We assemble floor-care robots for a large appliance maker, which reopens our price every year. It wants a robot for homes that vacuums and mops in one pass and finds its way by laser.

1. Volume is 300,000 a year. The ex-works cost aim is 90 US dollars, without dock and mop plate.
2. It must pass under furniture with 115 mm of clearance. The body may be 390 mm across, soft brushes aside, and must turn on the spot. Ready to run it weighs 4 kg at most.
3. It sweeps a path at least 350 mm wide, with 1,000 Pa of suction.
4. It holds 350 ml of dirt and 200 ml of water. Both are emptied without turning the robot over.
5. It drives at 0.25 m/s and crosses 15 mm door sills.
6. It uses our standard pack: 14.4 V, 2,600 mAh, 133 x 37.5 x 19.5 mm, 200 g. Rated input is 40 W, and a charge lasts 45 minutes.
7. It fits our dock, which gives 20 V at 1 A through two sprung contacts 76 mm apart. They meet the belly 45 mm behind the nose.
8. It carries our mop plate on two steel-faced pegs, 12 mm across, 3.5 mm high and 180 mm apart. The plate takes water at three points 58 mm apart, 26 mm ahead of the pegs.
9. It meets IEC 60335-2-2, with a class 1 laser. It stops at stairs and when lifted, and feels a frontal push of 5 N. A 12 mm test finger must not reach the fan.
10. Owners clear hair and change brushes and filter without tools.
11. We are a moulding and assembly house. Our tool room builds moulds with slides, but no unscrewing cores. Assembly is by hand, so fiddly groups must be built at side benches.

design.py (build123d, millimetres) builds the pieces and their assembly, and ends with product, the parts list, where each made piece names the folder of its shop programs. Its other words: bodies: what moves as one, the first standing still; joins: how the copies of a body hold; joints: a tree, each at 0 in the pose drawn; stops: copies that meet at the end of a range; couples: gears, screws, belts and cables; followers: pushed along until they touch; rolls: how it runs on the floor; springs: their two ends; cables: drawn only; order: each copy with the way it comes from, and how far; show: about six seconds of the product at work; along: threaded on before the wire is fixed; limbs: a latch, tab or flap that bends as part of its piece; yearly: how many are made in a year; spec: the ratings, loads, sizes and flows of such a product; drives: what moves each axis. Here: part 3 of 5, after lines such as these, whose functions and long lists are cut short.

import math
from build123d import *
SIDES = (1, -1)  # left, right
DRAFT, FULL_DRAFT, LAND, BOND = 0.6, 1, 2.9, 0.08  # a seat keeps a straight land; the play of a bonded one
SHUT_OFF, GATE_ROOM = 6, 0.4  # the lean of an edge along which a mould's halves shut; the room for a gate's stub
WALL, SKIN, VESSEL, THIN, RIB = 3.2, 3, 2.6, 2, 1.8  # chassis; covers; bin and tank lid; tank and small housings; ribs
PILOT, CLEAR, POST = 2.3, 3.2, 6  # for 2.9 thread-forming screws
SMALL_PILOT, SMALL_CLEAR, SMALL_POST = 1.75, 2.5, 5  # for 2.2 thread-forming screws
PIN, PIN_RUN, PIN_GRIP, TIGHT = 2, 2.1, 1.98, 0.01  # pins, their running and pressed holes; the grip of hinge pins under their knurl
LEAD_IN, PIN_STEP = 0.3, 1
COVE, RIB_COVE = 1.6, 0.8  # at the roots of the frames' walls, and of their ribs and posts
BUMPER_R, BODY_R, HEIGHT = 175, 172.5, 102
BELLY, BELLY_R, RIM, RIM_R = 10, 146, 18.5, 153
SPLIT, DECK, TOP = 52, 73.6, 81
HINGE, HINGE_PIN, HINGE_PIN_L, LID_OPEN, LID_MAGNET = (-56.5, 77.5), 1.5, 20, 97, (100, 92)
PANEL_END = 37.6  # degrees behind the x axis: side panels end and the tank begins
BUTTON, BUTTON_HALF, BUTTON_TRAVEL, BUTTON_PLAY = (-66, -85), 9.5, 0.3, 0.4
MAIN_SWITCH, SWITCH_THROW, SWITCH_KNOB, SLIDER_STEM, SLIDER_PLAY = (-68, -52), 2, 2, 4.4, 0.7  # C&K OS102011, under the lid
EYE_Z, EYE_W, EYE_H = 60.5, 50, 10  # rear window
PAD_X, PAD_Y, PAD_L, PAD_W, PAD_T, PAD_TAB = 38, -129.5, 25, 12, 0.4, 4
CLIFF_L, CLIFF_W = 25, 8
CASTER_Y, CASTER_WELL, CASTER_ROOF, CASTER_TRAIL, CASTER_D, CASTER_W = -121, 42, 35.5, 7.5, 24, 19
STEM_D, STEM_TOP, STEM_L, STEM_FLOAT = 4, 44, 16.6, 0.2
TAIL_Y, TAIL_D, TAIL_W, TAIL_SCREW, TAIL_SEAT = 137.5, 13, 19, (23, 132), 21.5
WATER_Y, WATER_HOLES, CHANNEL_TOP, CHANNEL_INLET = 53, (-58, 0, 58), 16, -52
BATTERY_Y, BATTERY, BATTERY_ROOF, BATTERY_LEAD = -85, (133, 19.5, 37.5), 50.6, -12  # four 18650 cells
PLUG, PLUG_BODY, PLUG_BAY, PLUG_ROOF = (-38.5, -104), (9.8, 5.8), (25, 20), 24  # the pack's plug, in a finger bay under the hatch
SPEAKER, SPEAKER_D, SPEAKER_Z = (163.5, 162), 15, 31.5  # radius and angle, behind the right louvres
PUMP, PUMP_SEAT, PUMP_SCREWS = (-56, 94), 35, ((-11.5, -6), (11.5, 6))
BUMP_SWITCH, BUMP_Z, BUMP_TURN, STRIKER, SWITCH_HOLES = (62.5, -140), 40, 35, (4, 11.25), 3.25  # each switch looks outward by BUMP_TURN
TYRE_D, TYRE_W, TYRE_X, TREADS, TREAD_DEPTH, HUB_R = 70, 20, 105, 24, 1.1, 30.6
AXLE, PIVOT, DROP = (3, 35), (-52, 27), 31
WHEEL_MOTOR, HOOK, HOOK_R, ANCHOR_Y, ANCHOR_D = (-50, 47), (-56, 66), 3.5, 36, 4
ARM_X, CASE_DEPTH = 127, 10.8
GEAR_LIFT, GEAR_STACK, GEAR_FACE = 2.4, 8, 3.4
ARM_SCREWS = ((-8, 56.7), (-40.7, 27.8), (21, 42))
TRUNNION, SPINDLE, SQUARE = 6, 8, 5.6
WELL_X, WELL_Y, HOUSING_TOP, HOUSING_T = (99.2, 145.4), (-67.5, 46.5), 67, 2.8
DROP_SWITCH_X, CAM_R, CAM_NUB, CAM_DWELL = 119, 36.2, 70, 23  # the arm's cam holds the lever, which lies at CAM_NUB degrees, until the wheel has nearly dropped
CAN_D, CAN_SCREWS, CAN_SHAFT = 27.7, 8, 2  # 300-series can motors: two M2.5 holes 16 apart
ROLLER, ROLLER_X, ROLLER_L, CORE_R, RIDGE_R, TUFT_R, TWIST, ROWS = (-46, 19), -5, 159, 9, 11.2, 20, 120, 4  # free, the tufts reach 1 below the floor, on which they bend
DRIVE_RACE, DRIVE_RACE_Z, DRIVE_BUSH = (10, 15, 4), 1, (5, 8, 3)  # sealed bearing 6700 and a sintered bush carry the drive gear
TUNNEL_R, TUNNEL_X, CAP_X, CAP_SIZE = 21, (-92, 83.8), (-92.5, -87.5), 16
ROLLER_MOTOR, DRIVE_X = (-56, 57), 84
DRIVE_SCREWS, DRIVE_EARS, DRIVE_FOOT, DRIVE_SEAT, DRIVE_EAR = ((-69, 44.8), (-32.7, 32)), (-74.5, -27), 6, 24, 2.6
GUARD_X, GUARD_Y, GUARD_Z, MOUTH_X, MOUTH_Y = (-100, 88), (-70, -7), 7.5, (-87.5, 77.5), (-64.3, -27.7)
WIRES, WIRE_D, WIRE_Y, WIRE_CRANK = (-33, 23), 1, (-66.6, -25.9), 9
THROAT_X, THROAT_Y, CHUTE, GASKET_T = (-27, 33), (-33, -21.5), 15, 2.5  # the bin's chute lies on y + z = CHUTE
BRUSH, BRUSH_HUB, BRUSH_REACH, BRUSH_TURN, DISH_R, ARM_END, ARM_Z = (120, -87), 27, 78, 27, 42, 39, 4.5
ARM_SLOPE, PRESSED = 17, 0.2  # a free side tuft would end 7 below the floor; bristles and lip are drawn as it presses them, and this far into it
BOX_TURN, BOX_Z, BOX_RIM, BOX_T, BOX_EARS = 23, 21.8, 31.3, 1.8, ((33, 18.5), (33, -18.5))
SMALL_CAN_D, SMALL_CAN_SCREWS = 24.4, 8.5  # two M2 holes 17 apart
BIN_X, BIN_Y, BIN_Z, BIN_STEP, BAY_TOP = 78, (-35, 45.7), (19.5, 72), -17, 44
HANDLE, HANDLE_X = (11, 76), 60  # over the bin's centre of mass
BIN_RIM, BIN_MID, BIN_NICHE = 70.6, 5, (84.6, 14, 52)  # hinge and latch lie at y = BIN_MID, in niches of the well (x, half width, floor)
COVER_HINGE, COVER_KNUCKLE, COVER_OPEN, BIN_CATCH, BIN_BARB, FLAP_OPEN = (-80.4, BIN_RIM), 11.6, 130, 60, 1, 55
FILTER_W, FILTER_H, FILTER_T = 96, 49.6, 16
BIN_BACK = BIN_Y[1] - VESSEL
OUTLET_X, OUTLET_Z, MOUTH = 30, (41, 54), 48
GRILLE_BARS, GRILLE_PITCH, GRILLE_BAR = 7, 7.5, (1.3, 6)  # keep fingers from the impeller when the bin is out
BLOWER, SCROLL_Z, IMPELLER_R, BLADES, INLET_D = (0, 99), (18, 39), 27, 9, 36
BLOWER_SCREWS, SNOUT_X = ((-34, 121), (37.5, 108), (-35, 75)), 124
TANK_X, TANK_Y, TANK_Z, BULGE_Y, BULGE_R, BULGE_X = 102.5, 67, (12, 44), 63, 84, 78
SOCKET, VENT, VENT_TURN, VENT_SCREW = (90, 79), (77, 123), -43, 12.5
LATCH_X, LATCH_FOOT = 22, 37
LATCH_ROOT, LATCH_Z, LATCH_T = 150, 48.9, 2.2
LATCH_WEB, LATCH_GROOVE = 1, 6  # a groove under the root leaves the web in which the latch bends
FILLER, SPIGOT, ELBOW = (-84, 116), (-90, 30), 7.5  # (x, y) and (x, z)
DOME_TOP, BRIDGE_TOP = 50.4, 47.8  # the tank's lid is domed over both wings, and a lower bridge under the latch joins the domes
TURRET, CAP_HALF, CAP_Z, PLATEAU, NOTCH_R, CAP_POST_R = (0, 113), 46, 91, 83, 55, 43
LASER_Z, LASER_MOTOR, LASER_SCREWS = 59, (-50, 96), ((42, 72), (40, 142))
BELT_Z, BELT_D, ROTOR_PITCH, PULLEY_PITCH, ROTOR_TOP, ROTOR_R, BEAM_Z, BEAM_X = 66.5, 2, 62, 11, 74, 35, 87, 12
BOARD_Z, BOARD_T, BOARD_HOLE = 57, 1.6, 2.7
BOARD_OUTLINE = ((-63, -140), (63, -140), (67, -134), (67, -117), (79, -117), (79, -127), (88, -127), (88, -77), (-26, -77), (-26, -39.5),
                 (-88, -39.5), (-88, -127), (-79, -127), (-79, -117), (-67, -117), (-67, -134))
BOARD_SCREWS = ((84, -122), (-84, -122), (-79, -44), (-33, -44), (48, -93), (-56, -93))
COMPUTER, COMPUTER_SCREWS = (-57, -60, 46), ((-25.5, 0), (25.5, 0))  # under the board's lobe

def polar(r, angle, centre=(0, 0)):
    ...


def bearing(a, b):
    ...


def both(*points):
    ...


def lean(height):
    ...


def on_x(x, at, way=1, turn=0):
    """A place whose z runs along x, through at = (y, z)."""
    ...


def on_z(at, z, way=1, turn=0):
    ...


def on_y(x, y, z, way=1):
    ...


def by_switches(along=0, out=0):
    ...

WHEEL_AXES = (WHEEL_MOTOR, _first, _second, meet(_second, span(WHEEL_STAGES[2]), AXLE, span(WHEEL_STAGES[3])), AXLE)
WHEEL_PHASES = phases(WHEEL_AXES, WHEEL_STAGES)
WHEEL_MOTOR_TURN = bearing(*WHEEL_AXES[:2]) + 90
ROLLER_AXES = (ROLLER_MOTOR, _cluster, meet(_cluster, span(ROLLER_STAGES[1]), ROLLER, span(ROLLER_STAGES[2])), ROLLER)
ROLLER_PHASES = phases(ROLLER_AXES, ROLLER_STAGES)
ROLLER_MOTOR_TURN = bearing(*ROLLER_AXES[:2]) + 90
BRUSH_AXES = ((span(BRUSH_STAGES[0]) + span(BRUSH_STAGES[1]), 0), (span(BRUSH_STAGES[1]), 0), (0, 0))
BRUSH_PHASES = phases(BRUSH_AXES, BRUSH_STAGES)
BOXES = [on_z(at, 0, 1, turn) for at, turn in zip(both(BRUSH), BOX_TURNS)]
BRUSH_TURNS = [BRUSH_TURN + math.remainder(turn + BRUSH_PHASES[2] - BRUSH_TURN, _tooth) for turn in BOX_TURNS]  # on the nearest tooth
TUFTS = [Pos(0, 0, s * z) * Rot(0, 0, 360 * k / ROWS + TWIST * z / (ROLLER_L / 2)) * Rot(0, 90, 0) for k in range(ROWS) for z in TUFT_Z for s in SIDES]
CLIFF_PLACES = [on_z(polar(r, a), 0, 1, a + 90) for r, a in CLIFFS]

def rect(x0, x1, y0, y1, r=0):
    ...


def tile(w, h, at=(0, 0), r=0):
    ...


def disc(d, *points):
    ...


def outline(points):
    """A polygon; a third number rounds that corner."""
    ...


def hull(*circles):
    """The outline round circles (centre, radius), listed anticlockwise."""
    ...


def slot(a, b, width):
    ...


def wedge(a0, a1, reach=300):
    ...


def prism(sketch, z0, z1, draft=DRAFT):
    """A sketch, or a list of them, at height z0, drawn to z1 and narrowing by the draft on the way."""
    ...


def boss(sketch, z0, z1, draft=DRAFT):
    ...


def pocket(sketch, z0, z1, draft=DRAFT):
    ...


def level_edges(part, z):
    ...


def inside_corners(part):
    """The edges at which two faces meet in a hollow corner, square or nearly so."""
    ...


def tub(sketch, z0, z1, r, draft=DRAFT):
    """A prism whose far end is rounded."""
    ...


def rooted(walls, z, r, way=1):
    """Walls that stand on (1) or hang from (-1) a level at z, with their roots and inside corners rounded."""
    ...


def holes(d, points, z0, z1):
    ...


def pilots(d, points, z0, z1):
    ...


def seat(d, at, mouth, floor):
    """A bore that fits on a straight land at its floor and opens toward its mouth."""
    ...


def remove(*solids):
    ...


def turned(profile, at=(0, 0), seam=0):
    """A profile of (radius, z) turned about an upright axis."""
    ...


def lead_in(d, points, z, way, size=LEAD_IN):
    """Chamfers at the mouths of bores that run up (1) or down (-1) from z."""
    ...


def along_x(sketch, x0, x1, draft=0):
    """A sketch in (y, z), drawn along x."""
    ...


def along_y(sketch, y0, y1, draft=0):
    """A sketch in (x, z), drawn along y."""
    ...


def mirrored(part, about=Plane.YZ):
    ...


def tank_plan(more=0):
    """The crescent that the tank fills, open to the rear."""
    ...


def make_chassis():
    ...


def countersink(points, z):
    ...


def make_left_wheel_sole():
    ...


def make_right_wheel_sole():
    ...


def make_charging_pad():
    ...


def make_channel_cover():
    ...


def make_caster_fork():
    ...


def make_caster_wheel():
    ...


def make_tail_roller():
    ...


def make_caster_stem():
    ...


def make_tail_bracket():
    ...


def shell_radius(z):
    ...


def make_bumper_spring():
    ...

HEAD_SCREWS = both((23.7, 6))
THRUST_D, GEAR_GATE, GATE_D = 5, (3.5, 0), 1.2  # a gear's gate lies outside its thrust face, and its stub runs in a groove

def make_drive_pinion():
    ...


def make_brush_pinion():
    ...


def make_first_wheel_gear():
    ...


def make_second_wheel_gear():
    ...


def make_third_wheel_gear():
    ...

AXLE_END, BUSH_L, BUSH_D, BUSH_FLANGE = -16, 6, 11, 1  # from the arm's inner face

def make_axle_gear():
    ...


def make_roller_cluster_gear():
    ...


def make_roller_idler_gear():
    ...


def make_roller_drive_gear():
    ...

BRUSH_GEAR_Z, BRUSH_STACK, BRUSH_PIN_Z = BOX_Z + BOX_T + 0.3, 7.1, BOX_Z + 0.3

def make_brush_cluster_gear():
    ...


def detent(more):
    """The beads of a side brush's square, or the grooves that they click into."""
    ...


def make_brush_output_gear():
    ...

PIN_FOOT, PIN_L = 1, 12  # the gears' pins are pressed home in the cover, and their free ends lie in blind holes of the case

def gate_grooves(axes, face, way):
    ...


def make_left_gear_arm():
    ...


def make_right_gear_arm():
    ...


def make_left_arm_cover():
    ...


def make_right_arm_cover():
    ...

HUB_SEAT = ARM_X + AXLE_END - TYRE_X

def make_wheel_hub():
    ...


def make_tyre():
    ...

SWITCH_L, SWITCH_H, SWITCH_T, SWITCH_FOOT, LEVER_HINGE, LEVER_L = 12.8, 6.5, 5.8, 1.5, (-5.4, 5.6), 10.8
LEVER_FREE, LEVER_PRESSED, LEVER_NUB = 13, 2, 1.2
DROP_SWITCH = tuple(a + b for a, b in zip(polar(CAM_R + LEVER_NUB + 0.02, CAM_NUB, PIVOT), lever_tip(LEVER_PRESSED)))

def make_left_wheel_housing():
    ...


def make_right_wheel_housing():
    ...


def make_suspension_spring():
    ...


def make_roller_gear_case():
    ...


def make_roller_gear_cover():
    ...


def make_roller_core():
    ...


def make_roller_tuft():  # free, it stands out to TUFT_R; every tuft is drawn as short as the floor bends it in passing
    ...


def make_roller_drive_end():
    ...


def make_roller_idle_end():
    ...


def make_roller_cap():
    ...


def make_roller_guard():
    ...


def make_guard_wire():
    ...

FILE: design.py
LIP = ((-18.2, GUARD_Z), (-24.6, GUARD_Z), (-25.2, 5.6), (-31, 0.8 - PRESSED), (-30.3, -PRESSED), (-22.5, 5.4), (-18.2, 5.4))


def make_floor_lip():
    with BuildPart() as lip:
        add(along_x(outline(LIP), *MOUTH_X))
    return lip.part


# Side brushes

def box_plan(more):
    motor, middle, out = BRUSH_AXES
    return hull((out, 16 + more), (middle, 16.1 + more), (motor, 11.5 + more), (middle, 16.1 + more))


def box_ears():
    return slot(*BOX_EARS, 7.4)


def make_brush_gear_case():
    floor = BOX_Z + BOX_T
    with BuildPart() as case:
        add(tub(box_plan(1.6), BOX_RIM, BOX_Z, 1.5 * BOX_T))
        boss(box_ears(), BOX_RIM - BOX_T, BOX_RIM, 0)
        remove(tub(box_plan(0), BOX_RIM, floor, BOX_T / 2))
        boss(disc(11.6), BOX_Z, RIM, 0)
        holes(SPINDLE + 0.05, [(0, 0)], RIM, floor)
        lead_in(SPINDLE + 0.05, [(0, 0)], floor, -1)
        holes(PIN + 0.05, BRUSH_AXES[1:2], BOX_Z, floor)
        lead_in(PIN + 0.05, BRUSH_AXES[1:2], floor, -1)
        holes(CLEAR, BOX_EARS, BOX_Z, BOX_RIM)
    return case.part


def make_brush_gear_cover():
    motor, middle, out = BRUSH_AXES
    with BuildPart() as cover:
        boss(box_plan(1.6) + box_ears(), 0, BOX_T, 0)
        boss(disc(5, middle), BOX_T, BOX_T + 2.2, 0)
        boss(disc(7, out), BOX_T, BOX_T + 1.8, 0)
        holes(3.55, [out], 0, BOX_T + 0.15)  # blind: its floor takes the thrust when a brush is clicked on
        holes(GATE_D + 0.8, [out], 0, BOX_T + 0.75)  # room for the stub of the gear's gate
        gate_grooves([middle], 0, -1)
        holes(PIN_GRIP, [middle], 0, BRUSH_PIN_Z + PIN_L - BOX_RIM)
        lead_in(3.55, [out], 0, 1)
        lead_in(PIN_GRIP, [middle], 0, 1)
        holes(6.2, [motor], 0, BOX_T)
        holes(2.3, [(motor[0], s * SMALL_CAN_SCREWS) for s in SIDES], 0, BOX_T)
        holes(CLEAR, BOX_EARS, 0, BOX_T)
    return cover.part


def brush_plug():
    """The core's outside: six lugs, buried in the spider, drive it and keep it on."""
    with BuildPart() as plug:
        add(turned([(0, 10.8), (4.9, 11, 0.8), (5, 13.4), (4.95, RIM - 0.5), (0, RIM - 0.5)], seam=30))
        boss([Rot(0, 0, 60 * k) * rect(4, 6.4, -1, 1) for k in range(6)], 13.4, 16.2, 0)
    return plug.part


def make_brush_core():
    with BuildPart() as core:
        add(brush_plug())
        pocket(tile(SQUARE - 0.04, SQUARE - 0.04, r=0.6), RIM - 0.5, 12.8, 0)
        remove(*detent(0.02))
    return core.part


def tuft_line(r):
    """The height of a tuft's middle where it lies straight in its arm."""
    return ARM_Z + (ARM_END - r) * math.tan(math.radians(ARM_SLOPE))


def make_side_tuft():
    strands, spread = 7, 6
    with BuildPart() as tuft:
        comb = [(ARM_END - 8, -1.6), (ARM_END + 1, -1.6)]
        for k in range(strands):
            y = spread * (2 * k / (strands - 1) - 1)
            comb += [(BRUSH_REACH - y * y / 150, y - 0.45), (BRUSH_REACH - y * y / 150, y + 0.45)]
            if k < strands - 1:
                comb += [(ARM_END + 11 + 3 * (k % 2), (y + spread / (strands - 1)) * (0.4 + 0.06 * (k % 2)) - s * 0.12) for s in SIDES]
        boss(outline([*comb, (ARM_END + 1, 1.6), (ARM_END - 8, 1.6)]), -1, 9, 0)
        root, neck = ARM_END - 9, ARM_END + 4
        side = [(root, tuft_line(root) - 1), (neck, tuft_line(neck) - 1), (52, 0.4), (60, -PRESSED), (80, -PRESSED), (80, 0.5), (60, 0.6), (52, 1.6), (neck, tuft_line(neck) + 1), (root, tuft_line(root) + 1)]
        add(along_y(outline(side), -12, 12), mode=Mode.INTERSECT)
    return tuft.part


def make_brush_spider():
    r, top = BRUSH_HUB / 2, RIM - 0.5
    with BuildPart() as spider:
        with BuildSketch(Plane.XZ):
            with BuildLine():
                Polyline((r, top), (r - 2, top), (r - 3.4, 15.4), (8.1, 15), (8, top), (4.5, top), (4.5, 11.55))
                ThreePointArc((4.5, 11.55), (10.6, 13.6), (r, top))
            make_face()
        revolve(axis=Axis.Z)
        side = [(8.5, 14.2), (r - 1.8, top), (r + 0.2, top), (16, 13.6), (ARM_END, ARM_Z + 2.1), (ARM_END, ARM_Z - 2.1), (ARM_END - 3.5, ARM_Z - 2.1), (11, 11.6), (8.5, 12.6)]
        arm = along_y(outline(side), -4, 4) & prism(rect(0, ARM_END + 1, -3, 3), 20, 0, 1)
        arm -= along_y(outline([(x, tuft_line(x) + s) for s in SIDES for x in (ARM_END - 8, ARM_END + 1)[::s]]), -1.6, 1.6)
        add([Rot(0, 0, 120 * k) * arm for k in range(3)])
        remove(brush_plug())
    return spider.part


# Bin and filters

def bin_body(less):
    with BuildPart() as body:
        boss(rect(less - BIN_X, BIN_X - less, BIN_Y[0] + less, BIN_Y[1] - less, 5 - less), BIN_Z[1], BIN_Z[0] + less)
        y, level = BIN_STEP + less, CHUTE + less * math.sqrt(2)
        remove(along_x(outline([(-50, level + 50), (y, level - y, VESSEL / 2 + less), (y + lean(level - y), 0), (-50, 0)]), -100, 100))
    return body.part


def outlet_cutter():
    return along_y(rect(-OUTLET_X, OUTLET_X, OUTLET_Z[0] + 0.5, OUTLET_Z[1] - 0.5, 2), BIN_Y[1] - 3.5, 80)


def cover_bore(d, step=0):
    """It ends in the front lug, where a step to a smaller hole stops the pin."""
    end = BIN_MID - HINGE_PIN_L / 2
    bore = along_y(disc(d, COVER_HINGE), end, 80)
    return bore + along_y(disc(step, COVER_HINGE), end - 3, 80) if step else bore


def latch_window():
    return along_x(rect(BIN_MID - 4.4, BIN_MID + 4.4, BIN_CATCH - 0.05, BIN_Z[1] - 1), BIN_X - 0.5, 110)


def make_dust_bin():
    back = BIN_BACK - lean(BIN_Z[1] - BIN_Z[0])
    with BuildPart() as bin_:
        add(bin_body(0))
        remove(bin_body(VESSEL))
        for s in SIDES:  # guides of the filter
            x, y = FILTER_W / 2 + 0.3, back - FILTER_T - 0.1
            boss(outline([(s * a, b) for a, b in ((x, back + 1.2), (x, y), (x - 3, y), (x - 3, y - 2.2), (x + 2.2, y - 2.2), (x + 2.2, back + 1.2))]), BIN_Z[0] + 1, BIN_Z[1] - 3)
        fillet([edge for edge in inside_corners(bin_.part) if (edge @ 0.5).Z < BIN_Z[1] - 4], VESSEL / 2)
        fillet(level_edges(bin_.part, BIN_Z[0]), 1.5 * VESSEL)
        pocket(rect(THROAT_X[0] + 0.5, THROAT_X[1] - 0.5, THROAT_Y[0] + 1.5, THROAT_Y[1] - 0.5, 1.6), 30, 60)
        remove(outlet_cutter(), prism(tile(200, 200), BIN_RIM, TOP, 0))
        boss(rect(BIN_X - 1, BIN_X + BIN_BARB, BIN_MID - 4, BIN_MID + 4), BIN_RIM, BIN_CATCH)  # the latch catches under this rib
        (x, z), half = COVER_HINGE, COVER_KNUCKLE / 2 + 0.2
        lug = disc(4, (x, z)) + outline([(x - 1.6, z - 1.2), (1 - BIN_X, z - 8), (1 - BIN_X, z), (x, z)])
        for end in (-HINGE_PIN_L / 2 - 1.2, HINGE_PIN_L / 2):
            add(along_y(lug, -50, 50) & prism(rect(-100, 0, BIN_MID + math.copysign(half, end), BIN_MID + end), z + 2, z - 9))
        remove(cover_bore(HINGE_PIN - TIGHT, PIN_STEP))
    return bin_.part


def make_bin_cover():
    z, (hy, hz), (x, axis) = BIN_Z[1], HANDLE, COVER_HINGE
    with BuildPart() as cover:
        boss(rect(-BIN_X, BIN_X, *BIN_Y, 5), z, z + THIN, 0)
        lip = [rect(k - BIN_X, BIN_X - k, BIN_Y[0] + k, BIN_Y[1] - k, 5.4 - k) for k in (VESSEL + 0.3, VESSEL + 1.7)]
        boss(lip[0] - lip[1] - rect(-FILTER_W / 2 - 3.5, FILTER_W / 2 + 3.5, 30, 50), z, z - 2.9, 0)
        # The knuckle's heel meets the bin's wall when the cover stands open
        heel = (-x - BIN_X - 0.96) / math.cos(math.radians(180 - COVER_OPEN))
        knuckle = hull(((x, axis), 2), ((x, z + 1), 1), ((x - heel, axis), 1)) + outline([(x, axis), (x + 2, axis), (x + 2, z), (1 - BIN_X, z), (1 - BIN_X, z + THIN), (x, z + THIN)])
        add(along_y(knuckle, -50, 50) & prism(tile(200, COVER_KNUCKLE, (0, BIN_MID)), z + THIN, axis - 3))
        remove(cover_bore(HINGE_PIN + 0.1))
        # The latch is a springy loop; its foot flares out as a lead-in, and for the finger that pulls it off
        inner, bar = BIN_X + 0.1, BIN_CATCH - 2.5
        latch = [(BIN_X - 1, z), (inner, z), (inner + 0.15, bar), (inner + 3.4, bar - 4.5), (inner + 4.4, bar - 3.8), (inner + 1.6, bar + 0.4), (inner + 1.4, z + THIN, 1), (BIN_X - 1, z + THIN)]
        add(along_y(outline(latch), -50, 50) & prism(tile(200, 19, (0, BIN_MID)), z + THIN, bar - 5, SHUT_OFF))
        remove(latch_window())
        for s in SIDES:
            add(along_x(hull(((hy, hz), 1.9), ((hy, z + 2.3), 2.1)), s * (HANDLE_X + 0.2), s * (HANDLE_X + 4.2)))
            remove(along_x(disc(HINGE_PIN - TIGHT, HANDLE), s * HANDLE_X, s * (HANDLE_X + 5)))
    return cover.part


def bin_front(z):
    """The inner face of the bin's front wall."""
    return BIN_Y[0] + VESSEL + lean(BIN_Z[1] - z)


FLAP_SEAT, FLAP_X = CHUTE + VESSEL * math.sqrt(2), (THROAT_X[0] - 4, THROAT_X[1] + 4)
_y, _tip = bin_front(FLAP_SEAT - BIN_Y[0] - VESSEL), THROAT_Y[1] + 1.2
FLAP_ROOT = (_y, FLAP_SEAT - _y)
FLAP = [(bin_front(55.5), 55.5), (_y, FLAP_ROOT[1] + 0.7), (_y + 0.5, FLAP_ROOT[1] - 0.5), (_tip, FLAP_SEAT - _tip), (_tip + 0.4, FLAP_SEAT - _tip + 0.4), (_y + 1.2, FLAP_SEAT - _y - 0.4), (_y + 1.2, 55.5)]


def make_inlet_flap():
    """A rubber leaf over the inlet: the air lifts it, and it lies shut when the blower stops."""
    with BuildPart() as flap:
        add(along_x(outline(FLAP), *FLAP_X))
    return flap.part


def make_bin_handle():
    with BuildPart() as handle:
        boss(outline([(-HANDLE_X, 0), (-HANDLE_X, -42, 10), (HANDLE_X, -42, 10), (HANDLE_X, 0), (HANDLE_X - 5, 0), (HANDLE_X - 5, -34, 5), (5 - HANDLE_X, -34, 5), (5 - HANDLE_X, 0)]), -1.95, 1, 0)
        for s in SIDES:
            add(along_x(disc(3.8), s * HANDLE_X, s * (HANDLE_X - 5)))
        remove(along_x(disc(HINGE_PIN + 0.1), -HANDLE_X, HANDLE_X))
    return handle.part


def make_filter_frame():
    with BuildPart() as frame:
        boss(tile(FILTER_W, FILTER_H, r=2), FILTER_T, 0)
        chamfer(level_edges(frame.part, 0) + level_edges(frame.part, FILTER_T), 0.8)  # clear of the bin's round corners
        remove(tub(tile(FILTER_W - 3, FILTER_H - 3, r=1.1), FILTER_T, 1.5, RIB_COVE))
        for s in SIDES:  # wedges that take up the draft of the bin's guides and draw the filter on to its gasket
            top, x = -FILTER_H / 2 + 3, FILTER_W / 2 - 1
            add(along_x(outline([(top, 0.5), (top, -2 * lean(FILTER_H - 3)), (0, -lean(FILTER_H)), (0, 0.5)]), s * (x - 1.8), s * x))
        pocket([place * tile(5.8, 5.8) for place in GridLocations(7.2, 7.2, 12, 6)], 0, 1.5, 0)  # the screen
    return frame.part


def make_foam_filter():
    with BuildPart() as foam:
        boss(tile(FILTER_W - 3.4, FILTER_H - 3.4, r=1), 0, 3, 0)
    return foam.part


def make_pleated_filter():
    w, h, pleats = FILTER_W - 3.4, FILTER_H - 3.4, 20
    with BuildPart() as pack:
        boss(tile(w, h, r=1) - tile(w - 9, h - 9), 0, 9, 0)
        ridge = [((w - 1) * (k / pleats / 2 - 0.5), 0.2 + 7.4 * (k % 2)) for k in range(2 * pleats + 1)]
        add(along_y(outline(ridge + [(x, z + 1.2) for x, z in ridge[::-1]]), 0.5 - h / 2, h / 2 - 0.5))
    return pack.part


def gasket(w, h, web, t, r=1):
    with BuildPart() as seal:
        boss(tile(w + 2 * web, h + 2 * web, r=web + r) - tile(w, h, r=r), 0, t, 0)
    return seal.part


THROAT_SEAL = (THROAT_X[1] - THROAT_X[0] - 1, 15, 3.2, 3.5)
OUTLET_SEAL = (2 * OUTLET_X, OUTLET_Z[1] - OUTLET_Z[0], 3.2, 3.5)
FILTER_SEAL = (FILTER_W - 11.4, FILTER_H - 11.4, 4, 3.5)
COVER_SEAL = (2 * (BIN_X - VESSEL), BIN_Y[1] - BIN_Y[0] - 2 * VESSEL, VESSEL, 2, 5 - VESSEL)


def make_cover_gasket():
    return gasket(*COVER_SEAL)


def make_filter_gasket():
    return gasket(*FILTER_SEAL)


def make_throat_gasket():
    return gasket(*THROAT_SEAL)


def make_outlet_gasket():
    return gasket(*OUTLET_SEAL)


# Blower

def scroll_plan(more):
    """A four-centre spiral about the impeller, and the snout that leads to the left louvres."""
    bx, by = BLOWER
    quarters = (((bx + 1, by + 1), 29.5, -45, 45), ((bx - 1, by + 1), 31.5, 0, 90), ((bx - 1, by - 1), 33.5, 90, 90), ((bx + 1, by - 1), 35.5, 180, 90))
    with BuildSketch() as plan:
        with BuildLine():
            arcs = [CenterArc(centre, r + more, start + 5 * more * (start < 0), sweep_ - 5 * more * (start < 0)) for centre, r, start, sweep_ in quarters]
            end = SNOUT_X + 2 * (more <= 0)
            Polyline(arcs[-1] @ 1, (28 - more / 3, by - 36.5 - more), (52 - more / 3, 51.5 - more), (end, 51.5 - more), (end, 62 + more), (66 + more / 3, 62 + more), (36 + more / 3, 78 + more), arcs[0] @ 0)
        make_face()
    return plan.sketch


def scroll_ears():
    return [slot(at, polar(6, bearing(at, BLOWER), at), 7.4) for at in BLOWER_SCREWS]


BLOWER_MOTOR_SCREWS = [polar(8, 90 + 120 * k) for k in range(3)]


def make_blower_scroll():
    z0, z1 = SCROLL_Z
    with BuildPart() as scroll:
        boss(scroll_plan(1.8), z1, z0)
        fillet(level_edges(scroll.part, z0).sort_by(Axis.X)[:-1], 1.5 * THIN)  # all but the mouth
        for ear in scroll_ears():
            boss(ear, z1 - THIN, z1, 0)
        remove(tub(scroll_plan(0), z1, z0 + THIN, THIN / 2))
        pocket(rect(SNOUT_X, 200, 0, 200), z1, z0, -SHUT_OFF)
        holes(CLEAR, BLOWER_SCREWS, z1 - THIN, z1)
        holes(2.3, [(BLOWER[0] + x, BLOWER[1] + y) for x, y in BLOWER_MOTOR_SCREWS], z0, z0 + THIN)
        holes(5, [BLOWER], z0, z0 + THIN)  # the motor's leads
    return scroll.part


def intake_plan(more):
    x = OUTLET_X + more
    return hull((BLOWER, INLET_D / 2 + 1.5 + more), ((6 - x + more, 58), 6 + more), ((x - more - 6, 58), 6 + more)) + rect(-x, x, MOUTH - 2 * (more <= 0), 58)


def make_scroll_lid():
    z = SCROLL_Z[1]
    with BuildPart() as lid:
        boss(scroll_plan(1.8) + scroll_ears() + intake_plan(THIN), z, z + THIN, 0)
        boss((intake_plan(-0.1) - intake_plan(-1.3)) & rect(-40, 40, 60, 130), z + THIN, z + THIN + 1, 0)  # tongue of the weld
        holes(INLET_D, [BLOWER], z, z + THIN)
        holes(CLEAR, BLOWER_SCREWS, z, z + THIN)
    return lid.part


def make_intake_duct():
    z0, z1 = OUTLET_Z
    with BuildPart() as duct:
        boss(intake_plan(THIN), z0, z1 + THIN)
        fillet(level_edges(duct.part, z1 + THIN).sort_by(Axis.Y)[1:], 1.5 * THIN)  # all but the mouth
        cheeks = prism([rect(s * (OUTLET_X + 0.1), s * 50, 0, MOUTH + 0.5) for s in SIDES], z0, z1, -SHUT_OFF)  # the mouth narrows upward
        remove(tub(intake_plan(0), z0, z1, THIN / 2) - cheeks)
        bars = [place * tile(*GRILLE_BAR, (0, MOUTH + 1 + GRILLE_BAR[1] / 2), 0.4) for place in GridLocations(GRILLE_PITCH, 0, GRILLE_BARS, 1)]
        add(rooted(prism(bars, z1, z0 + 0.2), z1, RIB_COVE, -1))
    return duct.part


BELL_D, BELL_Z = 23, (3.5, 13)


def make_impeller():
    z0, z1 = BELL_Z
    with BuildPart() as impeller:
        add(turned([(1.5 + BOND / 2, z0), (IMPELLER_R, z0), (IMPELLER_R, z0 + 1.5), (BELL_D / 2 + 1.7, z0 + 1.5, 1), (BELL_D / 2 + 1.5, z1 + 1.5, 2), (1.5 + BOND / 2, z1 + 1.5)]))
        seat(BELL_D + BOND, (0, 0), z0, z1)
        fillet(level_edges(impeller.part, z1).sort_by(SortBy.RADIUS)[-1], RIB_COVE)
        with BuildSketch(mode=Mode.PRIVATE) as blade:
            with BuildLine():
                ThreePointArc(polar(17, 0), polar(21.5, -17), polar(IMPELLER_R - 0.9, -38))
            trace(line_width=1.3)
        vane = rooted(prism(blade.sketch, z0 + 1.5, SCROLL_Z[1] - SCROLL_Z[0] - THIN - 0.6), z0 + 1.5, RIB_COVE) & prism(disc(2 * IMPELLER_R - 0.2), z0, TOP, 0)
        add([Rot(0, 0, 360 * k / BLADES) * vane for k in range(BLADES)])
    return impeller.part


# Water tank

def tank_body(less):
    z0, z1 = TANK_Z
    r = BODY_R - 0.1 - less * 1.8
    with BuildPart() as body:
        boss(tank_plan(-0.4 - less), z1, z0 + less)
        add(turned([(0, z0 + less), (159 - less / 2, z0 + less, VESSEL / 2), (166 - less / 2, RIM + less, VESSEL / 2), (r - lean(z1 - RIM), RIM + less), (r, z1), (0, z1)], seam=-90), mode=Mode.INTERSECT)
    return body.part


VALVE_Y, VALVE_FLANGE = TANK_Y + 0.6, (10, 1)


def valve_cutter():
    return along_y(disc(7, SPIGOT), 40, TANK_Y + 4) + along_y(disc(VALVE_FLANGE[0] + 0.4, SPIGOT), 40, VALVE_Y + VALVE_FLANGE[1])


def vent_plan(more=0):
    return hull(((-VENT_SCREW, 0), 4 + more), ((0, 0), 8 + more), ((VENT_SCREW, 0), 4 + more), ((0, 0), 8 + more))


VENT_SCREWS = [polar(s * VENT_SCREW, VENT_TURN, VENT) for s in SIDES]


def latch_recess():
    side = ((LATCH_X + 0.4, LATCH_FOOT - 2), (LATCH_X + 1, TANK_Z[1]), (LATCH_X + 1.1, SPLIT))
    return along_y(outline([(s * x, z) for s in SIDES for x, z in side[::s]]), 160, 260) - prism(disc(2 * (BODY_R - 2.5)), LATCH_FOOT - 2, SPLIT, FULL_DRAFT)

def make_tank():
    z0, z1 = TANK_Z
    with BuildPart() as tank:
        add(tank_body(0))
        top = SPLIT - 0.3
        outer, inner, arc = BODY_R - 0.1, BODY_R - 2.2, wedge(PANEL_END + 0.2, 180 - PANEL_END - 0.2)
        band = turned([*[(outer - lean(abs(z - z1)), z) for z in (RIM, z1, top)], *[(inner + lean(abs(z - z1)), z) for z in (top, z1, RIM)]], seam=-90)
        add(band & (prism(arc, z1, top) + prism(arc, z1, RIM)))
        remove(tank_body(THIN))
        fillet([edge for edge in inside_corners(tank.part) if math.hypot(*tuple(edge @ 0.5)[:2]) < BODY_R - 3.5], THIN / 2)
        remove(latch_recess())
        for x, y in both(SOCKET):  # sockets for the mop plate's pegs, tied to the walls
            boss(disc(17, (x, y)) + tile(21, 9, (x, y)) + rect(x - 4.5, x + 4.5, TANK_Y + 2, y), z0 + 1, z0 + 9)
        pocket(disc(13, *both(SOCKET)), z0, z0 + 7)
        fields = (tank_plan(-4) & disc(2 * 156) & (rect(-200, -26, 92, 200) + rect(26, 200, 92, 200))) - on_z(VENT, 0, 1, VENT_TURN) * vent_plan(1)
        pocket(fields + rect(-20, 20, 151, 180), z0, z0 + 0.5, 0)  # sunken fields inside a raised border, and the grip under the latch
        boss(disc(SMALL_POST, *VENT_SCREWS), z0 + 1, z0 + 8)
        pilots(SMALL_PILOT, VENT_SCREWS, z0, z0 + 6.5)
        holes(5, [VENT], z0, z0 + THIN)
        remove(valve_cutter())
    return tank.part


def tank_inside(less):
    """The plan of the tank's room at its rim; less moves the outline inward."""
    return tank_plan(-0.4 - THIN - less) & disc(2 * (BODY_R - 3.8 - less))


def domes(less, start):
    """The domes of the tank's lid and their bridge, or the room under them when less by a wall."""
    beside, inset = LATCH_X + 1.8 + less, 1.3 - THIN + less
    with BuildSketch() as wing:
        add(tank_inside(inset) & rect(beside, 200, 0, 200))
        fillet([corner for corner in wing.vertices() if corner.Y > SOCKET[1]], THIN + 1.5 - less)
    dome = tub(wing.sketch, start, DOME_TOP - less, THIN / 2)
    bridge = tub(rect(-beside - 8, beside + 8, LATCH_ROOT + 3.3 + less, 164 - less), start, BRIDGE_TOP - less, THIN / 2)
    return dome + mirrored(dome) + bridge


def make_tank_lid():
    z = TANK_Z[1]
    with BuildPart() as lid:
        boss((tank_plan(-0.4) + [rect(s * (TANK_X - 2), s * (TANK_X + 2.6), TANK_Y + 0.4, 200) for s in SIDES]) & disc(2 * (BODY_R - 2.3)), z, z + VESSEL, 0)
        add(domes(0, z + VESSEL))
        remove(domes(THIN, z))
        boss(tank_inside(0.1) - tank_inside(1.3), z, z - 1.5, 0)  # tongue of the weld
        boss(rect(-LATCH_X - 1.3, LATCH_X + 1.3, LATCH_ROOT - 2, LATCH_ROOT + 2.8) - rect(-LATCH_X - 0.05, LATCH_X + 0.05, 0, LATCH_ROOT + 1.6), z + VESSEL, z + VESSEL + 1, 0)  # locates the latch
        holes(14, [FILLER], z, DOME_TOP)
    return lid.part


def make_tank_latch():
    """A stiff leaf on a springy web, with a button at its end: pressed, it draws the catch down from behind the top frame's edge."""
    z, top, root, catch = TANK_Z[1] + VESSEL, LATCH_Z + LATCH_T, LATCH_ROOT + 1.3, BODY_R - SKIN - 0.7
    with BuildPart() as latch:
        boss(disc(2 * BODY_R + 0.6) & rect(-LATCH_X, LATCH_X, root - LATCH_T, 180), top, LATCH_FOOT, FULL_DRAFT)
        pocket(disc(2 * BODY_R - 2.3) & rect(-30, 30, root, 180), LATCH_FOOT, LATCH_Z, FULL_DRAFT)
        remove(tub(rect(-30, 30, root, root + LATCH_GROOVE), LATCH_FOOT, top - LATCH_WEB, LATCH_WEB / 2, FULL_DRAFT))
        pocket(rect(-30, 30, 0, LATCH_ROOT + 5), LATCH_FOOT, z, 0)
        add(along_x(outline([(catch, top - 0.5), (catch, SPLIT + 0.8), (catch - 0.6, SPLIT + 0.8), (catch - 4.5, top), (catch - 4.5, top - 0.5)]), -6, 6))
    return latch.part


def make_filler_plug():
    with BuildPart() as plug:
        add(turned([(0, 1.2), (9, 1.2), (9, 0), (7.3, 0), (7.3, -3), (6.7, -4), (5.4, -4), (5.4, -0.3), (0, -0.3)]))
        boss(slot((8, 0), (14, 0), 6), 0, 1.2, 0)
    return plug.part


def make_tank_valve():  # drawn open, as the spigot holds it
    """The flange takes the spigot's push, and the barb behind the wall its pull."""
    r, t = VALVE_FLANGE[0] / 2, VALVE_FLANGE[1]
    with BuildPart() as valve:
        add(turned([(1.5, 0), (r, 0), (r, t), (3.75, t), (3.75, THIN), (4.3, THIN), (4.3, THIN + 0.6), (3, 6), (3, 9), (1.6, 9), (1.6, 14), (0.8, 14), (0.8, 5), (1.5, 4.6)]))
    return valve.part


def make_vent_plate():
    with BuildPart() as plate:
        boss(vent_plan(), 0, THIN, 0)
        holes(9, [(0, 0)], 0, THIN)
        holes(11.6, [(0, 0)], THIN - 0.65, THIN)
        countersink(both((VENT_SCREW, 0)), 0)
    return plate.part


def make_vent_valve():
    with BuildPart() as valve:
        add(turned([(0, 0), (3.6, 0), (4.45, 0.6), (4.45, 1.2), (5.5, 1.2), (5.5, THIN), (0, THIN)]))
    return valve.part


def make_main_board():
    with BuildPart() as board:
        boss(outline([(x, y, 1) for x, y in BOARD_OUTLINE]), 0, BOARD_T, 0)
        holes(BOARD_HOLE, BOARD_SCREWS, 0, BOARD_T)
        holes(1.5, [(MAIN_SWITCH[0] + s * 4.1, MAIN_SWITCH[1]) for s in SIDES], 0, BOARD_T)  # the switch's legs
    return board.part


# Bought parts

def screw(d, length, head, high, point=True, sunk=False):
    tip = [(0, -length), (0.1 * d, -length), (d / 2, 0.8 * d - length)] if point else [(0, -length), (d / 2, -length)]
    top = [(d / 2, -high), (head / 2, -0.2), (head / 2, 0), (0, 0)] if sunk else [(d / 2, 0), (head / 2, 0), (head / 2, 0.58 * high), (0.33 * head, high), (0, high)]
    with BuildPart() as part:
        add(turned(tip + top))
        face = 0 if sunk else high
        pocket(tile(0.55 * head, 0.13 * head) + tile(0.13 * head, 0.55 * head), face, face - 0.45 * high, 0)
    return part.part


def dowel(d, length):
    with BuildPart() as pin:
        Cylinder(d / 2, length, align=(Align.CENTER, Align.CENTER, Align.MIN))
        chamfer(pin.edges().filter_by(GeomType.CIRCLE), 0.2)
    return pin.part


def knurl(d, z0, z1):
    pocket([Rot(0, 0, 45 * k) * outline([(d / 2 - 0.1, 0), (d / 2 + 0.1, -0.15), (d / 2 + 0.1, 0.15)]) for k in range(8)], z0, z1, 0)


def knurled_pin(d, length, grip):
    with BuildPart() as pin:
        add(dowel(d, length))
        knurl(d, length - grip, length)
    return pin.part


def ring(bore, outer, length):
    with BuildPart() as part:
        boss(disc(outer) - disc(bore), 0, length, 0)
    return part.part


def make_axle_bush():
    with BuildPart() as bush:
        add(turned([(SPINDLE / 2, 0), (7, 0), (7, BUSH_FLANGE), (BUSH_D / 2, BUSH_FLANGE), (BUSH_D / 2, BUSH_L), (SPINDLE / 2, BUSH_L)]))
        lead_in(SPINDLE, [(0, 0)], BUSH_L, -1)
    return bush.part


def can_motor(d, length, shaft, screws, thread, nose, board=False):
    """A brushed motor's can: its face on z = 0, the body below, two tapped holes along x."""
    with BuildPart() as can:
        add(turned([(shaft / 2 + 0.03, nose[1]), (nose[0] / 2, nose[1]), (nose[0] / 2, 0), (d / 2, 0, 0.8), (d / 2, 3 - length), (d / 2 - 0.4, 3 - length), (d / 2 - 0.4, -length), (shaft / 2 + 0.03, -length)]))
        holes(thread, both((screws, 0)), 0, -3.5)
        if board:  # Hall board of the encoder
            boss(disc(d - 4) - disc(4), -length, -length - 1, 0)
        else:
            for s in SIDES:
                boss(tile(0.5, 2.4, (s * (d / 2 - 4), 0)), -length, -length - 2.5, 0)
    return can.part


def motor_shaft(d, z0, z1, magnet=False):
    with BuildPart() as shaft:
        boss(disc(d), z0, z1, 0)
        boss(disc(d + 0.04), z1 - 3.3, z1 - 0.3, 0)  # over the knurl
        knurl(d, z1 - 3.3, z1)
        if magnet:  # eight-pole disc of the encoder
            boss(disc(14), z0, z0 + 1.5, 0)
    return shaft.part


def make_blower_stator():
    with BuildPart() as stator:
        add(turned([(1.53, 0), (11, 0), (11, 3), (4, 3), (4, 4), (9.5, 4), (9.5, 11), (1.53, 11)]))
        holes(2, BLOWER_MOTOR_SCREWS, 0, 3)
        boss(disc(4.6), 0, -6, 0)  # terminal
    return stator.part


def make_blower_bell():
    z0, z1 = BELL_Z
    with BuildPart() as bell:
        add(turned([(0, 0.5), (1.5, 0.5), (1.5, 11.1), (3, 11.1), (3, z1 - 1.2), (9.8, z1 - 1.2), (9.8, z0), (BELL_D / 2, z0), (BELL_D / 2, z1, 1), (1.5, z1), (1.5, z1 + 2), (0, z1 + 2)]))
    return bell.part


def make_switch_case():
    with BuildPart() as case:
        boss(rect(-SWITCH_L / 2, SWITCH_L / 2, -SWITCH_FOOT, SWITCH_H - SWITCH_FOOT), 0, SWITCH_T, 0)
        for z in (0, SWITCH_T - 1.2):
            boss(rect(LEVER_HINGE[0] - 1, LEVER_HINGE[0] + 1, 4, LEVER_HINGE[1] + 1), z, z + 1.2, 0)
        holes(0.85, [LEVER_HINGE], 0, SWITCH_T)
        holes(2.1, both((SWITCH_HOLES, 0)), 0, SWITCH_T)
    return case.part


def make_drop_switch():
    with BuildPart() as switch:
        add(make_switch_case())
        boss(rect(-SWITCH_L / 2 - 1.5, SWITCH_L / 2 + 1.5, -SWITCH_FOOT, DROP_SWITCH[1] - HOUSING_TOP - LAND), -1.4, SWITCH_T + 1.4, 0)  # carrier board
    return switch.part


def make_switch_lever():
    with BuildPart() as lever:
        boss(rect(0, LEVER_L, -0.15, 0.15) + disc(2 * LEVER_NUB, (LEVER_L, 1)), 1.3, SWITCH_T - 1.3, 0)
        boss(disc(0.8), 0, SWITCH_T, 0)
    return lever.part


def make_tact_case():
    with BuildPart() as case:
        boss(tile(6, 6), 0, 3.5, 0)
        holes(3.6, [(0, 0)], 2 - BUTTON_TRAVEL, 3.5)
    return case.part


def tact_plunger(height):
    with BuildPart() as plunger:
        boss(disc(3.5), 2, height, 0)
    return plunger.part


def make_cliff_sensor():
    low = RIM - 1.8
    with BuildPart() as sensor:
        boss(tile(CLIFF_L, CLIFF_W, r=0.8), low, RIM + 13, 0)
        boss(tile(CLIFF_L - 6, CLIFF_W + 2.4), RIM + WALL, RIM + WALL + 1.5, 0)
        for s in SIDES:
            pocket(tile(7, 4.5, (s * 4.3, 0), 0.6), low, low + 0.8, 0)  # emitter and receiver
            x = CLIFF_L / 2
            pocket(rect(s * (x - 2), s * (x - 1), -5, 5), low, RIM + 9, 0)
            add(along_y(outline([(s * (x - 0.5), RIM), (s * (x + 0.6), RIM), (s * x, low), (s * (x - 0.5), low)]), -2.5, 2.5))
    return sensor.part


def make_proximity_sensor():
    with BuildPart() as sensor:
        boss(rect(165, 171, -9, 9), 38, 50, 0)
        add(turned([(0, 30), (shell_radius(30), 30), (shell_radius(55), 55), (0, 55)], seam=90), mode=Mode.INTERSECT)
    return sensor.part


def make_dock_receiver():
    with BuildPart() as receiver:
        add(along_y(tile(18, 8, (0, EYE_Z)), 163, 175))
        add(prism(disc(2 * (BODY_R - 2.4)), 0, 100, 0), mode=Mode.INTERSECT)
    return receiver.part


def make_computer():
    with BuildPart() as module:
        boss(tile(58, 23, r=1), 0, 1.2, 0)
        holes(BOARD_HOLE, COMPUTER_SCREWS, 0, 1.2)
        boss(tile(43, 22), 1.2, 4, 0)  # shield and heat sink
        boss([tile(43, 1.4, (0, y)) for y in (-10.3, -6.9, -3.4, 0, 3.4, 6.9, 10.3)], 4, 8, 0)
    return module.part


def make_main_switch():
    with BuildPart() as switch:
        boss(tile(8.6, 4.4), 0, 4.5, 0)
        pocket(tile(SWITCH_KNOB + 0.2 + SWITCH_THROW, SWITCH_KNOB + 0.2), 3.5, 4.5, 0)
    return switch.part


def make_main_switch_lever():
    with BuildPart() as lever:
        boss(tile(SWITCH_KNOB, SWITCH_KNOB), 3.55, 8.5, 0)
    return lever.part


def make_battery():
    length, width, high = BATTERY
    with BuildPart() as pack:
        add(along_x(slot((0, width / 2), (0, high - width / 2), width), -length / 2, length / 2))
        fillet(pack.edges().filter_by(Plane.YZ), WALL / 2)
    return pack.part


def plug_nose(more=0):
    """Keyed by one cut corner."""
    x, y = PLUG_BODY[0] / 2 - 0.9 + more, PLUG_BODY[1] / 2 - 0.8 + more
    return outline([(-x, -y), (x, -y), (x, y - 1.5), (x - 1.5, y), (-x, y)])


def make_battery_socket():
    with BuildPart() as socket:
        boss(tile(*PLUG_BODY), -3, VESSEL, 0)
        boss(tile(PLUG_BODY[0] + 3.4, PLUG_BODY[1] + 3.4), VESSEL, VESSEL + 0.8, 0)
        pocket(plug_nose(), -3, 1.5, 0)
    return socket.part


def make_battery_plug():
    with BuildPart() as plug:
        boss(tile(*PLUG_BODY, r=0.6), -10, -3, 0)
        boss(plug_nose(0.01), -3, 1.3, 0)
    return plug.part


def make_speaker():
    r = SPEAKER_D / 2
    with BuildPart() as speaker:
        add(turned([(0, 0), (r, 0, 1), (r, 4), (r - 1, 4), (3, 2.8), (0, 3.4)]))
    return speaker.part


def make_water_pump():
    with BuildPart() as pump:
        add(along_y(rect(-8, 8, -7.5, 8.5, 3), -14, -1))
        add(along_y(disc(15.5, (0, 0.5)) & tile(20, 12, (0, 0.5)), -1, 19))
        add(along_y(disc(3, (-4, -3), (4, 4)), -14, -19))
        for x, y in PUMP_SCREWS:
            boss(slot((x, y), (0, y), 6.4), 0, THIN, 0)
        holes(CLEAR, PUMP_SCREWS, 0, THIN)
    return pump.part


def make_tank_spigot():
    with BuildPart() as spigot:
        add(turned([(0, -10), (2.4, -10), (2.4, -4.6), (4, -4.6), (4, -WALL), (2.48, -WALL), (2.48, 0.3), (1.72, 0.3), (1.72, 4.2), (0.9, 4.8), (0, 4.8)]))
        add(along_x(disc(3, (0, -ELBOW)), 0, 7))
        holes(1.8, [(0, 0)], -ELBOW - 0.9, 4.8)
        remove(along_x(disc(1.6, (0, -ELBOW)), 0, 7))
    return spigot.part


def make_laser_head():
    with BuildPart() as head:
        boss(rect(-27, 27, 1, 11, 2), ROTOR_TOP, ROTOR_TOP + 6, 0)
        boss(rect(-19, 19, -14, 11, 2), ROTOR_TOP, 94, 0)
        add(along_y(disc(7, (-BEAM_X, BEAM_Z), (BEAM_X, BEAM_Z)), -14, -28))
        holes(SMALL_PILOT, HEAD_SCREWS, ROTOR_TOP, ROTOR_TOP + 5.5)
    return head.part


def make_speed_sensor():
    with BuildPart() as sensor:
        boss(tile(6, 12), 0, 1, 0)
        boss(tile(2.7, 3.4), 1, 1.6, 0)
        boss(tile(4, 8), 0, -5, 0)  # socket
    return sensor.part


def make_data_receiver():
    with BuildPart() as receiver:
        add(turned([(0, -3), (4 - BOND / 2, -3), (4 - BOND / 2, 0), (1.5, 0), (1, 1.2), (0, 1.2)]))
    return receiver.part


def make_laser_belt():
    with BuildPart() as belt:
        path = hull((TURRET, ROTOR_PITCH / 2), (LASER_MOTOR, PULLEY_PITCH / 2)).wire()
        with BuildSketch(Plane(path @ 0, z_dir=path % 0)):
            Circle(BELT_D / 2)
        sweep(path=path)
    return belt.part


# Places of the copies

def per_side(x, *points, way=1, turn=0):
    """Places on axes along x: the left ones, then the right ones; way 1 looks outboard."""
    return [on_x(s * x, at, s * way, turn) for s in SIDES for at in points]


def upright(points, z, way=1):
    return [on_z(at, z, way) for at in points]


def in_boxes(*places):
    return [box * place for box in BOXES for place in places]


def lever_place(switch, angle):
    return switch * Pos(*LEVER_HINGE) * Rot(0, 0, angle)


HOME = Location()
DROP_SWITCHES = [Plane((s * DROP_SWITCH_X - SWITCH_T / 2, *DROP_SWITCH), (0, -1, 0), (1, 0, 0)).location for s in SIDES]
BUMP_SWITCHES = [place * Plane((0, 0, BUMP_Z + SWITCH_T * (s > 0)), (s, 0, 0), (0, 0, -s)).location for s, place in zip(SIDES, by_switches())]
ROLLER_TURN, ROLLER_ENDS = 205, (ROLLER_X - ROLLER_L / 2, ROLLER_X + ROLLER_L / 2)
ROLLER_PLACE = on_x(ROLLER_X, ROLLER, 1, ROLLER_TURN)
BRUSHES = [on_z(at, 0, 1, turn) for at, turn in zip(both(BRUSH), BRUSH_TURNS)]
CASTER_AXLE = (CASTER_Y - CASTER_TRAIL, CASTER_D / 2)
FILTER = Pos(0, BIN_BACK - lean(BIN_Z[1] - BIN_Z[0] - VESSEL), BIN_Z[0] + VESSEL) * Rot(-DRAFT, 0, 0) * on_y(0, -FILTER_T, FILTER_H / 2)
THROAT_MID = sum(THROAT_Y) / 2
BLOWER_FOOT = on_z(BLOWER, SCROLL_Z[0] + THIN)
BRUSH_MOTOR = on_z(BRUSH_AXES[0], BOX_RIM + BOX_T, -1, 90)
BOARD_TOP = BOARD_Z + BOARD_T

if __name__ == "__main__":
    long_screw, usual_screw, switch_screw = screw(2.9, 13, 5.5, 2.4), screw(2.9, 9.5, 5.5, 2.4), screw(2, 10, 3.6, 1.4)
    small_screw, short_screw, sunk_screw = screw(2.2, 9.5, 4.2, 1.8), screw(2.2, 6.5, 4.2, 1.8), screw(2.2, 8, 4.2, 1.15, sunk=True)
    m25_screw, m2_screw = screw(2.5, 5, 5, 2.1, point=False), screw(2, 4, 4, 1.6, point=False)
    gear_pin, drive_pinion, brush_pinion, switch_case, switch_lever = dowel(PIN, PIN_L), make_drive_pinion(), make_brush_pinion(), make_switch_case(), make_switch_lever()
    wheel_motor, wheel_rotor = can_motor(CAN_D, 20, CAN_SHAFT, CAN_SCREWS, 2.5, (10, 2), board=True), motor_shaft(CAN_SHAFT, -23, 6, magnet=True)
    brush_motor, brush_rotor = can_motor(SMALL_CAN_D, 18, 2, SMALL_CAN_SCREWS, 2, (6, 1.2)), motor_shaft(2, -17.5, 5.8)
    first_gear, second_gear, third_gear, axle_gear = make_first_wheel_gear(), make_second_wheel_gear(), make_third_wheel_gear(), make_axle_gear()
    hub, tyre, suspension_spring, bumper_spring = make_wheel_hub(), make_tyre(), make_suspension_spring(), make_bumper_spring()
    brush_case, brush_cover, brush_cluster, brush_output = make_brush_gear_case(), make_brush_gear_cover(), make_brush_cluster_gear(), make_brush_output_gear()
    brush_core, spider, tuft, roller_tuft, guard_wire = make_brush_core(), make_brush_spider(), make_side_tuft(), make_roller_tuft(), make_guard_wire()
    axle_pin, lid_pin, handle_pin = knurled_pin(PIN, 28, 3.5), knurled_pin(HINGE_PIN, HINGE_PIN_L, 4), knurled_pin(HINGE_PIN, 8, 3)
    drop_switch, lid_magnet, axle_bush, tact_case = make_drop_switch(), dowel(6, 2), make_axle_bush(), make_tact_case()
    pad, cliff_sensor, proximity_sensor = make_charging_pad(), make_cliff_sensor(), make_proximity_sensor()
    assembly = Compound(children=[
        HOME * make_chassis(),  # Chassis-1
        *[Pos(x, y, BELLY - PAD_T) * pad for x, y in both((PAD_X, PAD_Y))],  # Charging pad
        Pos(0, WATER_Y, CHANNEL_TOP) * make_channel_cover(),  # Channel cover-1
        Rot(0, 0, SPEAKER[1]) * Pos(SPEAKER[0] - lean(SPEAKER_Z - RIM), 0, SPEAKER_Z) * Rot(0, 90 - DRAFT, 0) * make_speaker(),  # Speaker-1
        *[place * cliff_sensor for place in CLIFF_PLACES],  # Cliff sensor
        Pos(0, CASTER_Y) * make_caster_fork(),  # Caster fork-1
        on_x(0, CASTER_AXLE) * make_caster_wheel(),  # Caster wheel-1
        on_x(-14, CASTER_AXLE) * axle_pin,  # Caster axle-1
        Pos(0, CASTER_Y, STEM_TOP + STEM_FLOAT - STEM_L) * make_caster_stem(),  # Caster stem-1
        Pos(0, TAIL_Y) * make_tail_bracket(),  # Tail bracket-1
        on_x(0, (TAIL_Y, TAIL_D / 2)) * make_tail_roller(),  # Tail roller-1
        on_x(-14, (TAIL_Y, TAIL_D / 2)) * axle_pin,  # Tail axle-1
        *[place * usual_screw for place in upright(both(TAIL_SCREW), TAIL_SEAT + WALL)],  # Tail screw
        *[box * brush_case for box in BOXES],  # Brush gear case
        *[place * brush_cover for place in in_boxes(Pos(0, 0, BOX_RIM))],  # Brush gear cover
        *[place * brush_motor for place in in_boxes(BRUSH_MOTOR)],  # Brush motor
        *[place * brush_rotor for place in in_boxes(BRUSH_MOTOR)],  # Brush motor shaft
        *[place * m2_screw for place in in_boxes(*upright([(BRUSH_AXES[0][0], s * SMALL_CAN_SCREWS) for s in SIDES], BOX_RIM, -1))],  # Brush motor screw
        *[place * brush_pinion for place in in_boxes(on_z(BRUSH_AXES[0], BOX_RIM - 0.2, -1))],  # Brush pinion
        *[place * gear_pin for place in in_boxes(on_z(BRUSH_AXES[1], BRUSH_PIN_Z))],  # Brush gear pin
        *[place * brush_cluster for place in in_boxes(on_z(BRUSH_AXES[1], BRUSH_GEAR_Z + BRUSH_STACK, -1, BRUSH_PHASES[1]))],  # Brush cluster gear
        *[place * brush_output for place in BRUSHES],  # Brush output gear
        *[place * usual_screw for place in in_boxes(*upright(BOX_EARS, BOX_RIM + BOX_T))],  # Brush drive screw
        BRUSHES[0] * brush_core,  # Left brush core-1
        BRUSHES[1] * brush_core,  # Right brush core-1
        *[place * spider for place in BRUSHES],  # Brush spider
        *[place * Rot(0, 0, 120 * k) * tuft for place in BRUSHES for k in range(3)],  # Side tuft
        on_x(DRIVE_X, (0, 0)) * make_roller_gear_case(),  # Roller gear case-1
        on_x(DRIVE_X + CASE_DEPTH, (0, 0)) * make_roller_gear_cover(),  # Roller gear cover-1
        on_x(DRIVE_X, ROLLER_MOTOR, 1, ROLLER_MOTOR_TURN) * can_motor(CAN_D, 37.8, CAN_SHAFT, CAN_SCREWS, 2.5, (10, 2)),  # Roller motor-1
        on_x(DRIVE_X, ROLLER_MOTOR) * motor_shaft(CAN_SHAFT, -37.5, 6),  # Roller motor shaft-1
        *[on_x(DRIVE_X + THIN, polar(s * CAN_SCREWS, ROLLER_MOTOR_TURN, ROLLER_MOTOR)) * m25_screw for s in SIDES],  # Roller motor screw
        on_x(DRIVE_X + GEAR_LIFT - 0.2, ROLLER_MOTOR) * drive_pinion,  # Roller pinion-1
        *[on_x(DRIVE_X + PIN_FOOT, at) * gear_pin for at in ROLLER_AXES[1:3]],  # Roller gear pin
        on_x(DRIVE_X + GEAR_LIFT, ROLLER_AXES[1], 1, ROLLER_PHASES[1]) * make_roller_cluster_gear(),  # Roller cluster gear-1
        on_x(DRIVE_X + GEAR_LIFT, ROLLER_AXES[2], 1, ROLLER_PHASES[2]) * make_roller_idler_gear(),  # Roller idler gear-1
        on_x(DRIVE_X, ROLLER, 1, ROLLER_PHASES[3]) * make_roller_drive_gear(),  # Roller drive gear-1
        on_x(DRIVE_X + DRIVE_RACE_Z, ROLLER) * ring(DRIVE_RACE[0], 11.8, DRIVE_RACE[2]),  # Roller bearing inner ring-1
        on_x(DRIVE_X + DRIVE_RACE_Z, ROLLER) * ring(11.9, *DRIVE_RACE[1:]),  # Roller bearing outer ring-1
        on_x(DRIVE_X + CASE_DEPTH - 0.2, ROLLER) * ring(*DRIVE_BUSH),  # Drive gear bush-1
        *[on_x(DRIVE_X + CASE_DEPTH + THIN, at) * small_screw for at in DRIVE_SCREWS],  # Roller cover screw
        *[Pos(DRIVE_X + DRIVE_FOOT, y, DRIVE_SEAT + DRIVE_EAR) * usual_screw for y in DRIVE_EARS],  # Roller drive screw
        ROLLER_PLACE * make_roller_core(),  # Roller core-1
        *[ROLLER_PLACE * place * roller_tuft for place in TUFTS],  # Roller tuft
        on_x(ROLLER_ENDS[1], ROLLER, 1, ROLLER_PHASES[3]) * make_roller_drive_end(),  # Roller drive end-1
        on_x(ROLLER_ENDS[0], ROLLER, -1) * make_roller_idle_end(),  # Roller idle end-1
        on_x(CAP_X[0] + 0.5, ROLLER) * knurled_pin(3, 14, 8.5),  # Roller pin-1
        on_x(CAP_X[1], ROLLER, -1) * make_roller_cap(),  # Roller cap-1
        on_x(CAP_X[1], ROLLER, -1) * ring(3.03, 6, 4),  # Roller bush-1
        HOME * make_roller_guard(),  # Roller guard-1
        *[Pos(x, 0) * guard_wire for x in WIRES],  # Guard wire
        HOME * make_floor_lip(),  # Floor lip-1
        on_x(ARM_X, (0, 0)) * make_left_gear_arm(),  # Left gear arm-1
        on_x(-ARM_X, (0, 0)) * make_right_gear_arm(),  # Right gear arm-1
        on_x(ARM_X, (0, 0)) * make_left_arm_cover(),  # Left arm cover-1
        on_x(-ARM_X, (0, 0)) * make_right_arm_cover(),  # Right arm cover-1
        *[place * small_screw for place in per_side(ARM_X + CASE_DEPTH + THIN, *ARM_SCREWS)],  # Arm screw
        *[place * wheel_motor for place in per_side(ARM_X, WHEEL_MOTOR, turn=WHEEL_MOTOR_TURN)],  # Wheel motor
        *[place * wheel_rotor for place in per_side(ARM_X, WHEEL_MOTOR)],  # Wheel motor shaft
        *[place * m25_screw for place in per_side(ARM_X + THIN, *[polar(s * CAN_SCREWS, WHEEL_MOTOR_TURN, WHEEL_MOTOR) for s in SIDES])],  # Wheel motor screw
        *[place * drive_pinion for place in per_side(ARM_X + GEAR_LIFT - 0.2, WHEEL_MOTOR)],  # Wheel pinion
        *[place * gear_pin for place in per_side(ARM_X + PIN_FOOT, *WHEEL_AXES[1:4])],  # Wheel gear pin
        *[place * first_gear for place in per_side(ARM_X + GEAR_LIFT, WHEEL_AXES[1], turn=WHEEL_PHASES[1])],  # First wheel gear
        *[place * second_gear for place in per_side(ARM_X + GEAR_LIFT + GEAR_STACK, WHEEL_AXES[2], way=-1, turn=WHEEL_PHASES[2])],  # Second wheel gear
        *[place * third_gear for place in per_side(ARM_X + GEAR_LIFT, WHEEL_AXES[3], turn=WHEEL_PHASES[3])],  # Third wheel gear
        *[place * axle_gear for place in per_side(ARM_X, AXLE, turn=WHEEL_PHASES[4])],  # Axle gear
        *[place * axle_bush for place in per_side(ARM_X + THIN - BUSH_L, AXLE)],  # Axle bush
        *[place * hub for place in per_side(TYRE_X, AXLE, turn=WHEEL_PHASES[4])],  # Wheel hub
        *[place * tyre for place in per_side(TYRE_X, AXLE, turn=WHEEL_PHASES[4])],  # Tyre

        *[place * usual_screw for place in per_side(TYRE_X + HUB_SEAT - THIN, AXLE, way=-1)],  # Hub screw
        HOME * make_left_wheel_housing(),  # Left wheel housing-1
        HOME * make_right_wheel_housing(),  # Right wheel housing-1
        HOME * make_left_wheel_sole(),  # Left wheel sole-1
        HOME * make_right_wheel_sole(),  # Right wheel sole-1
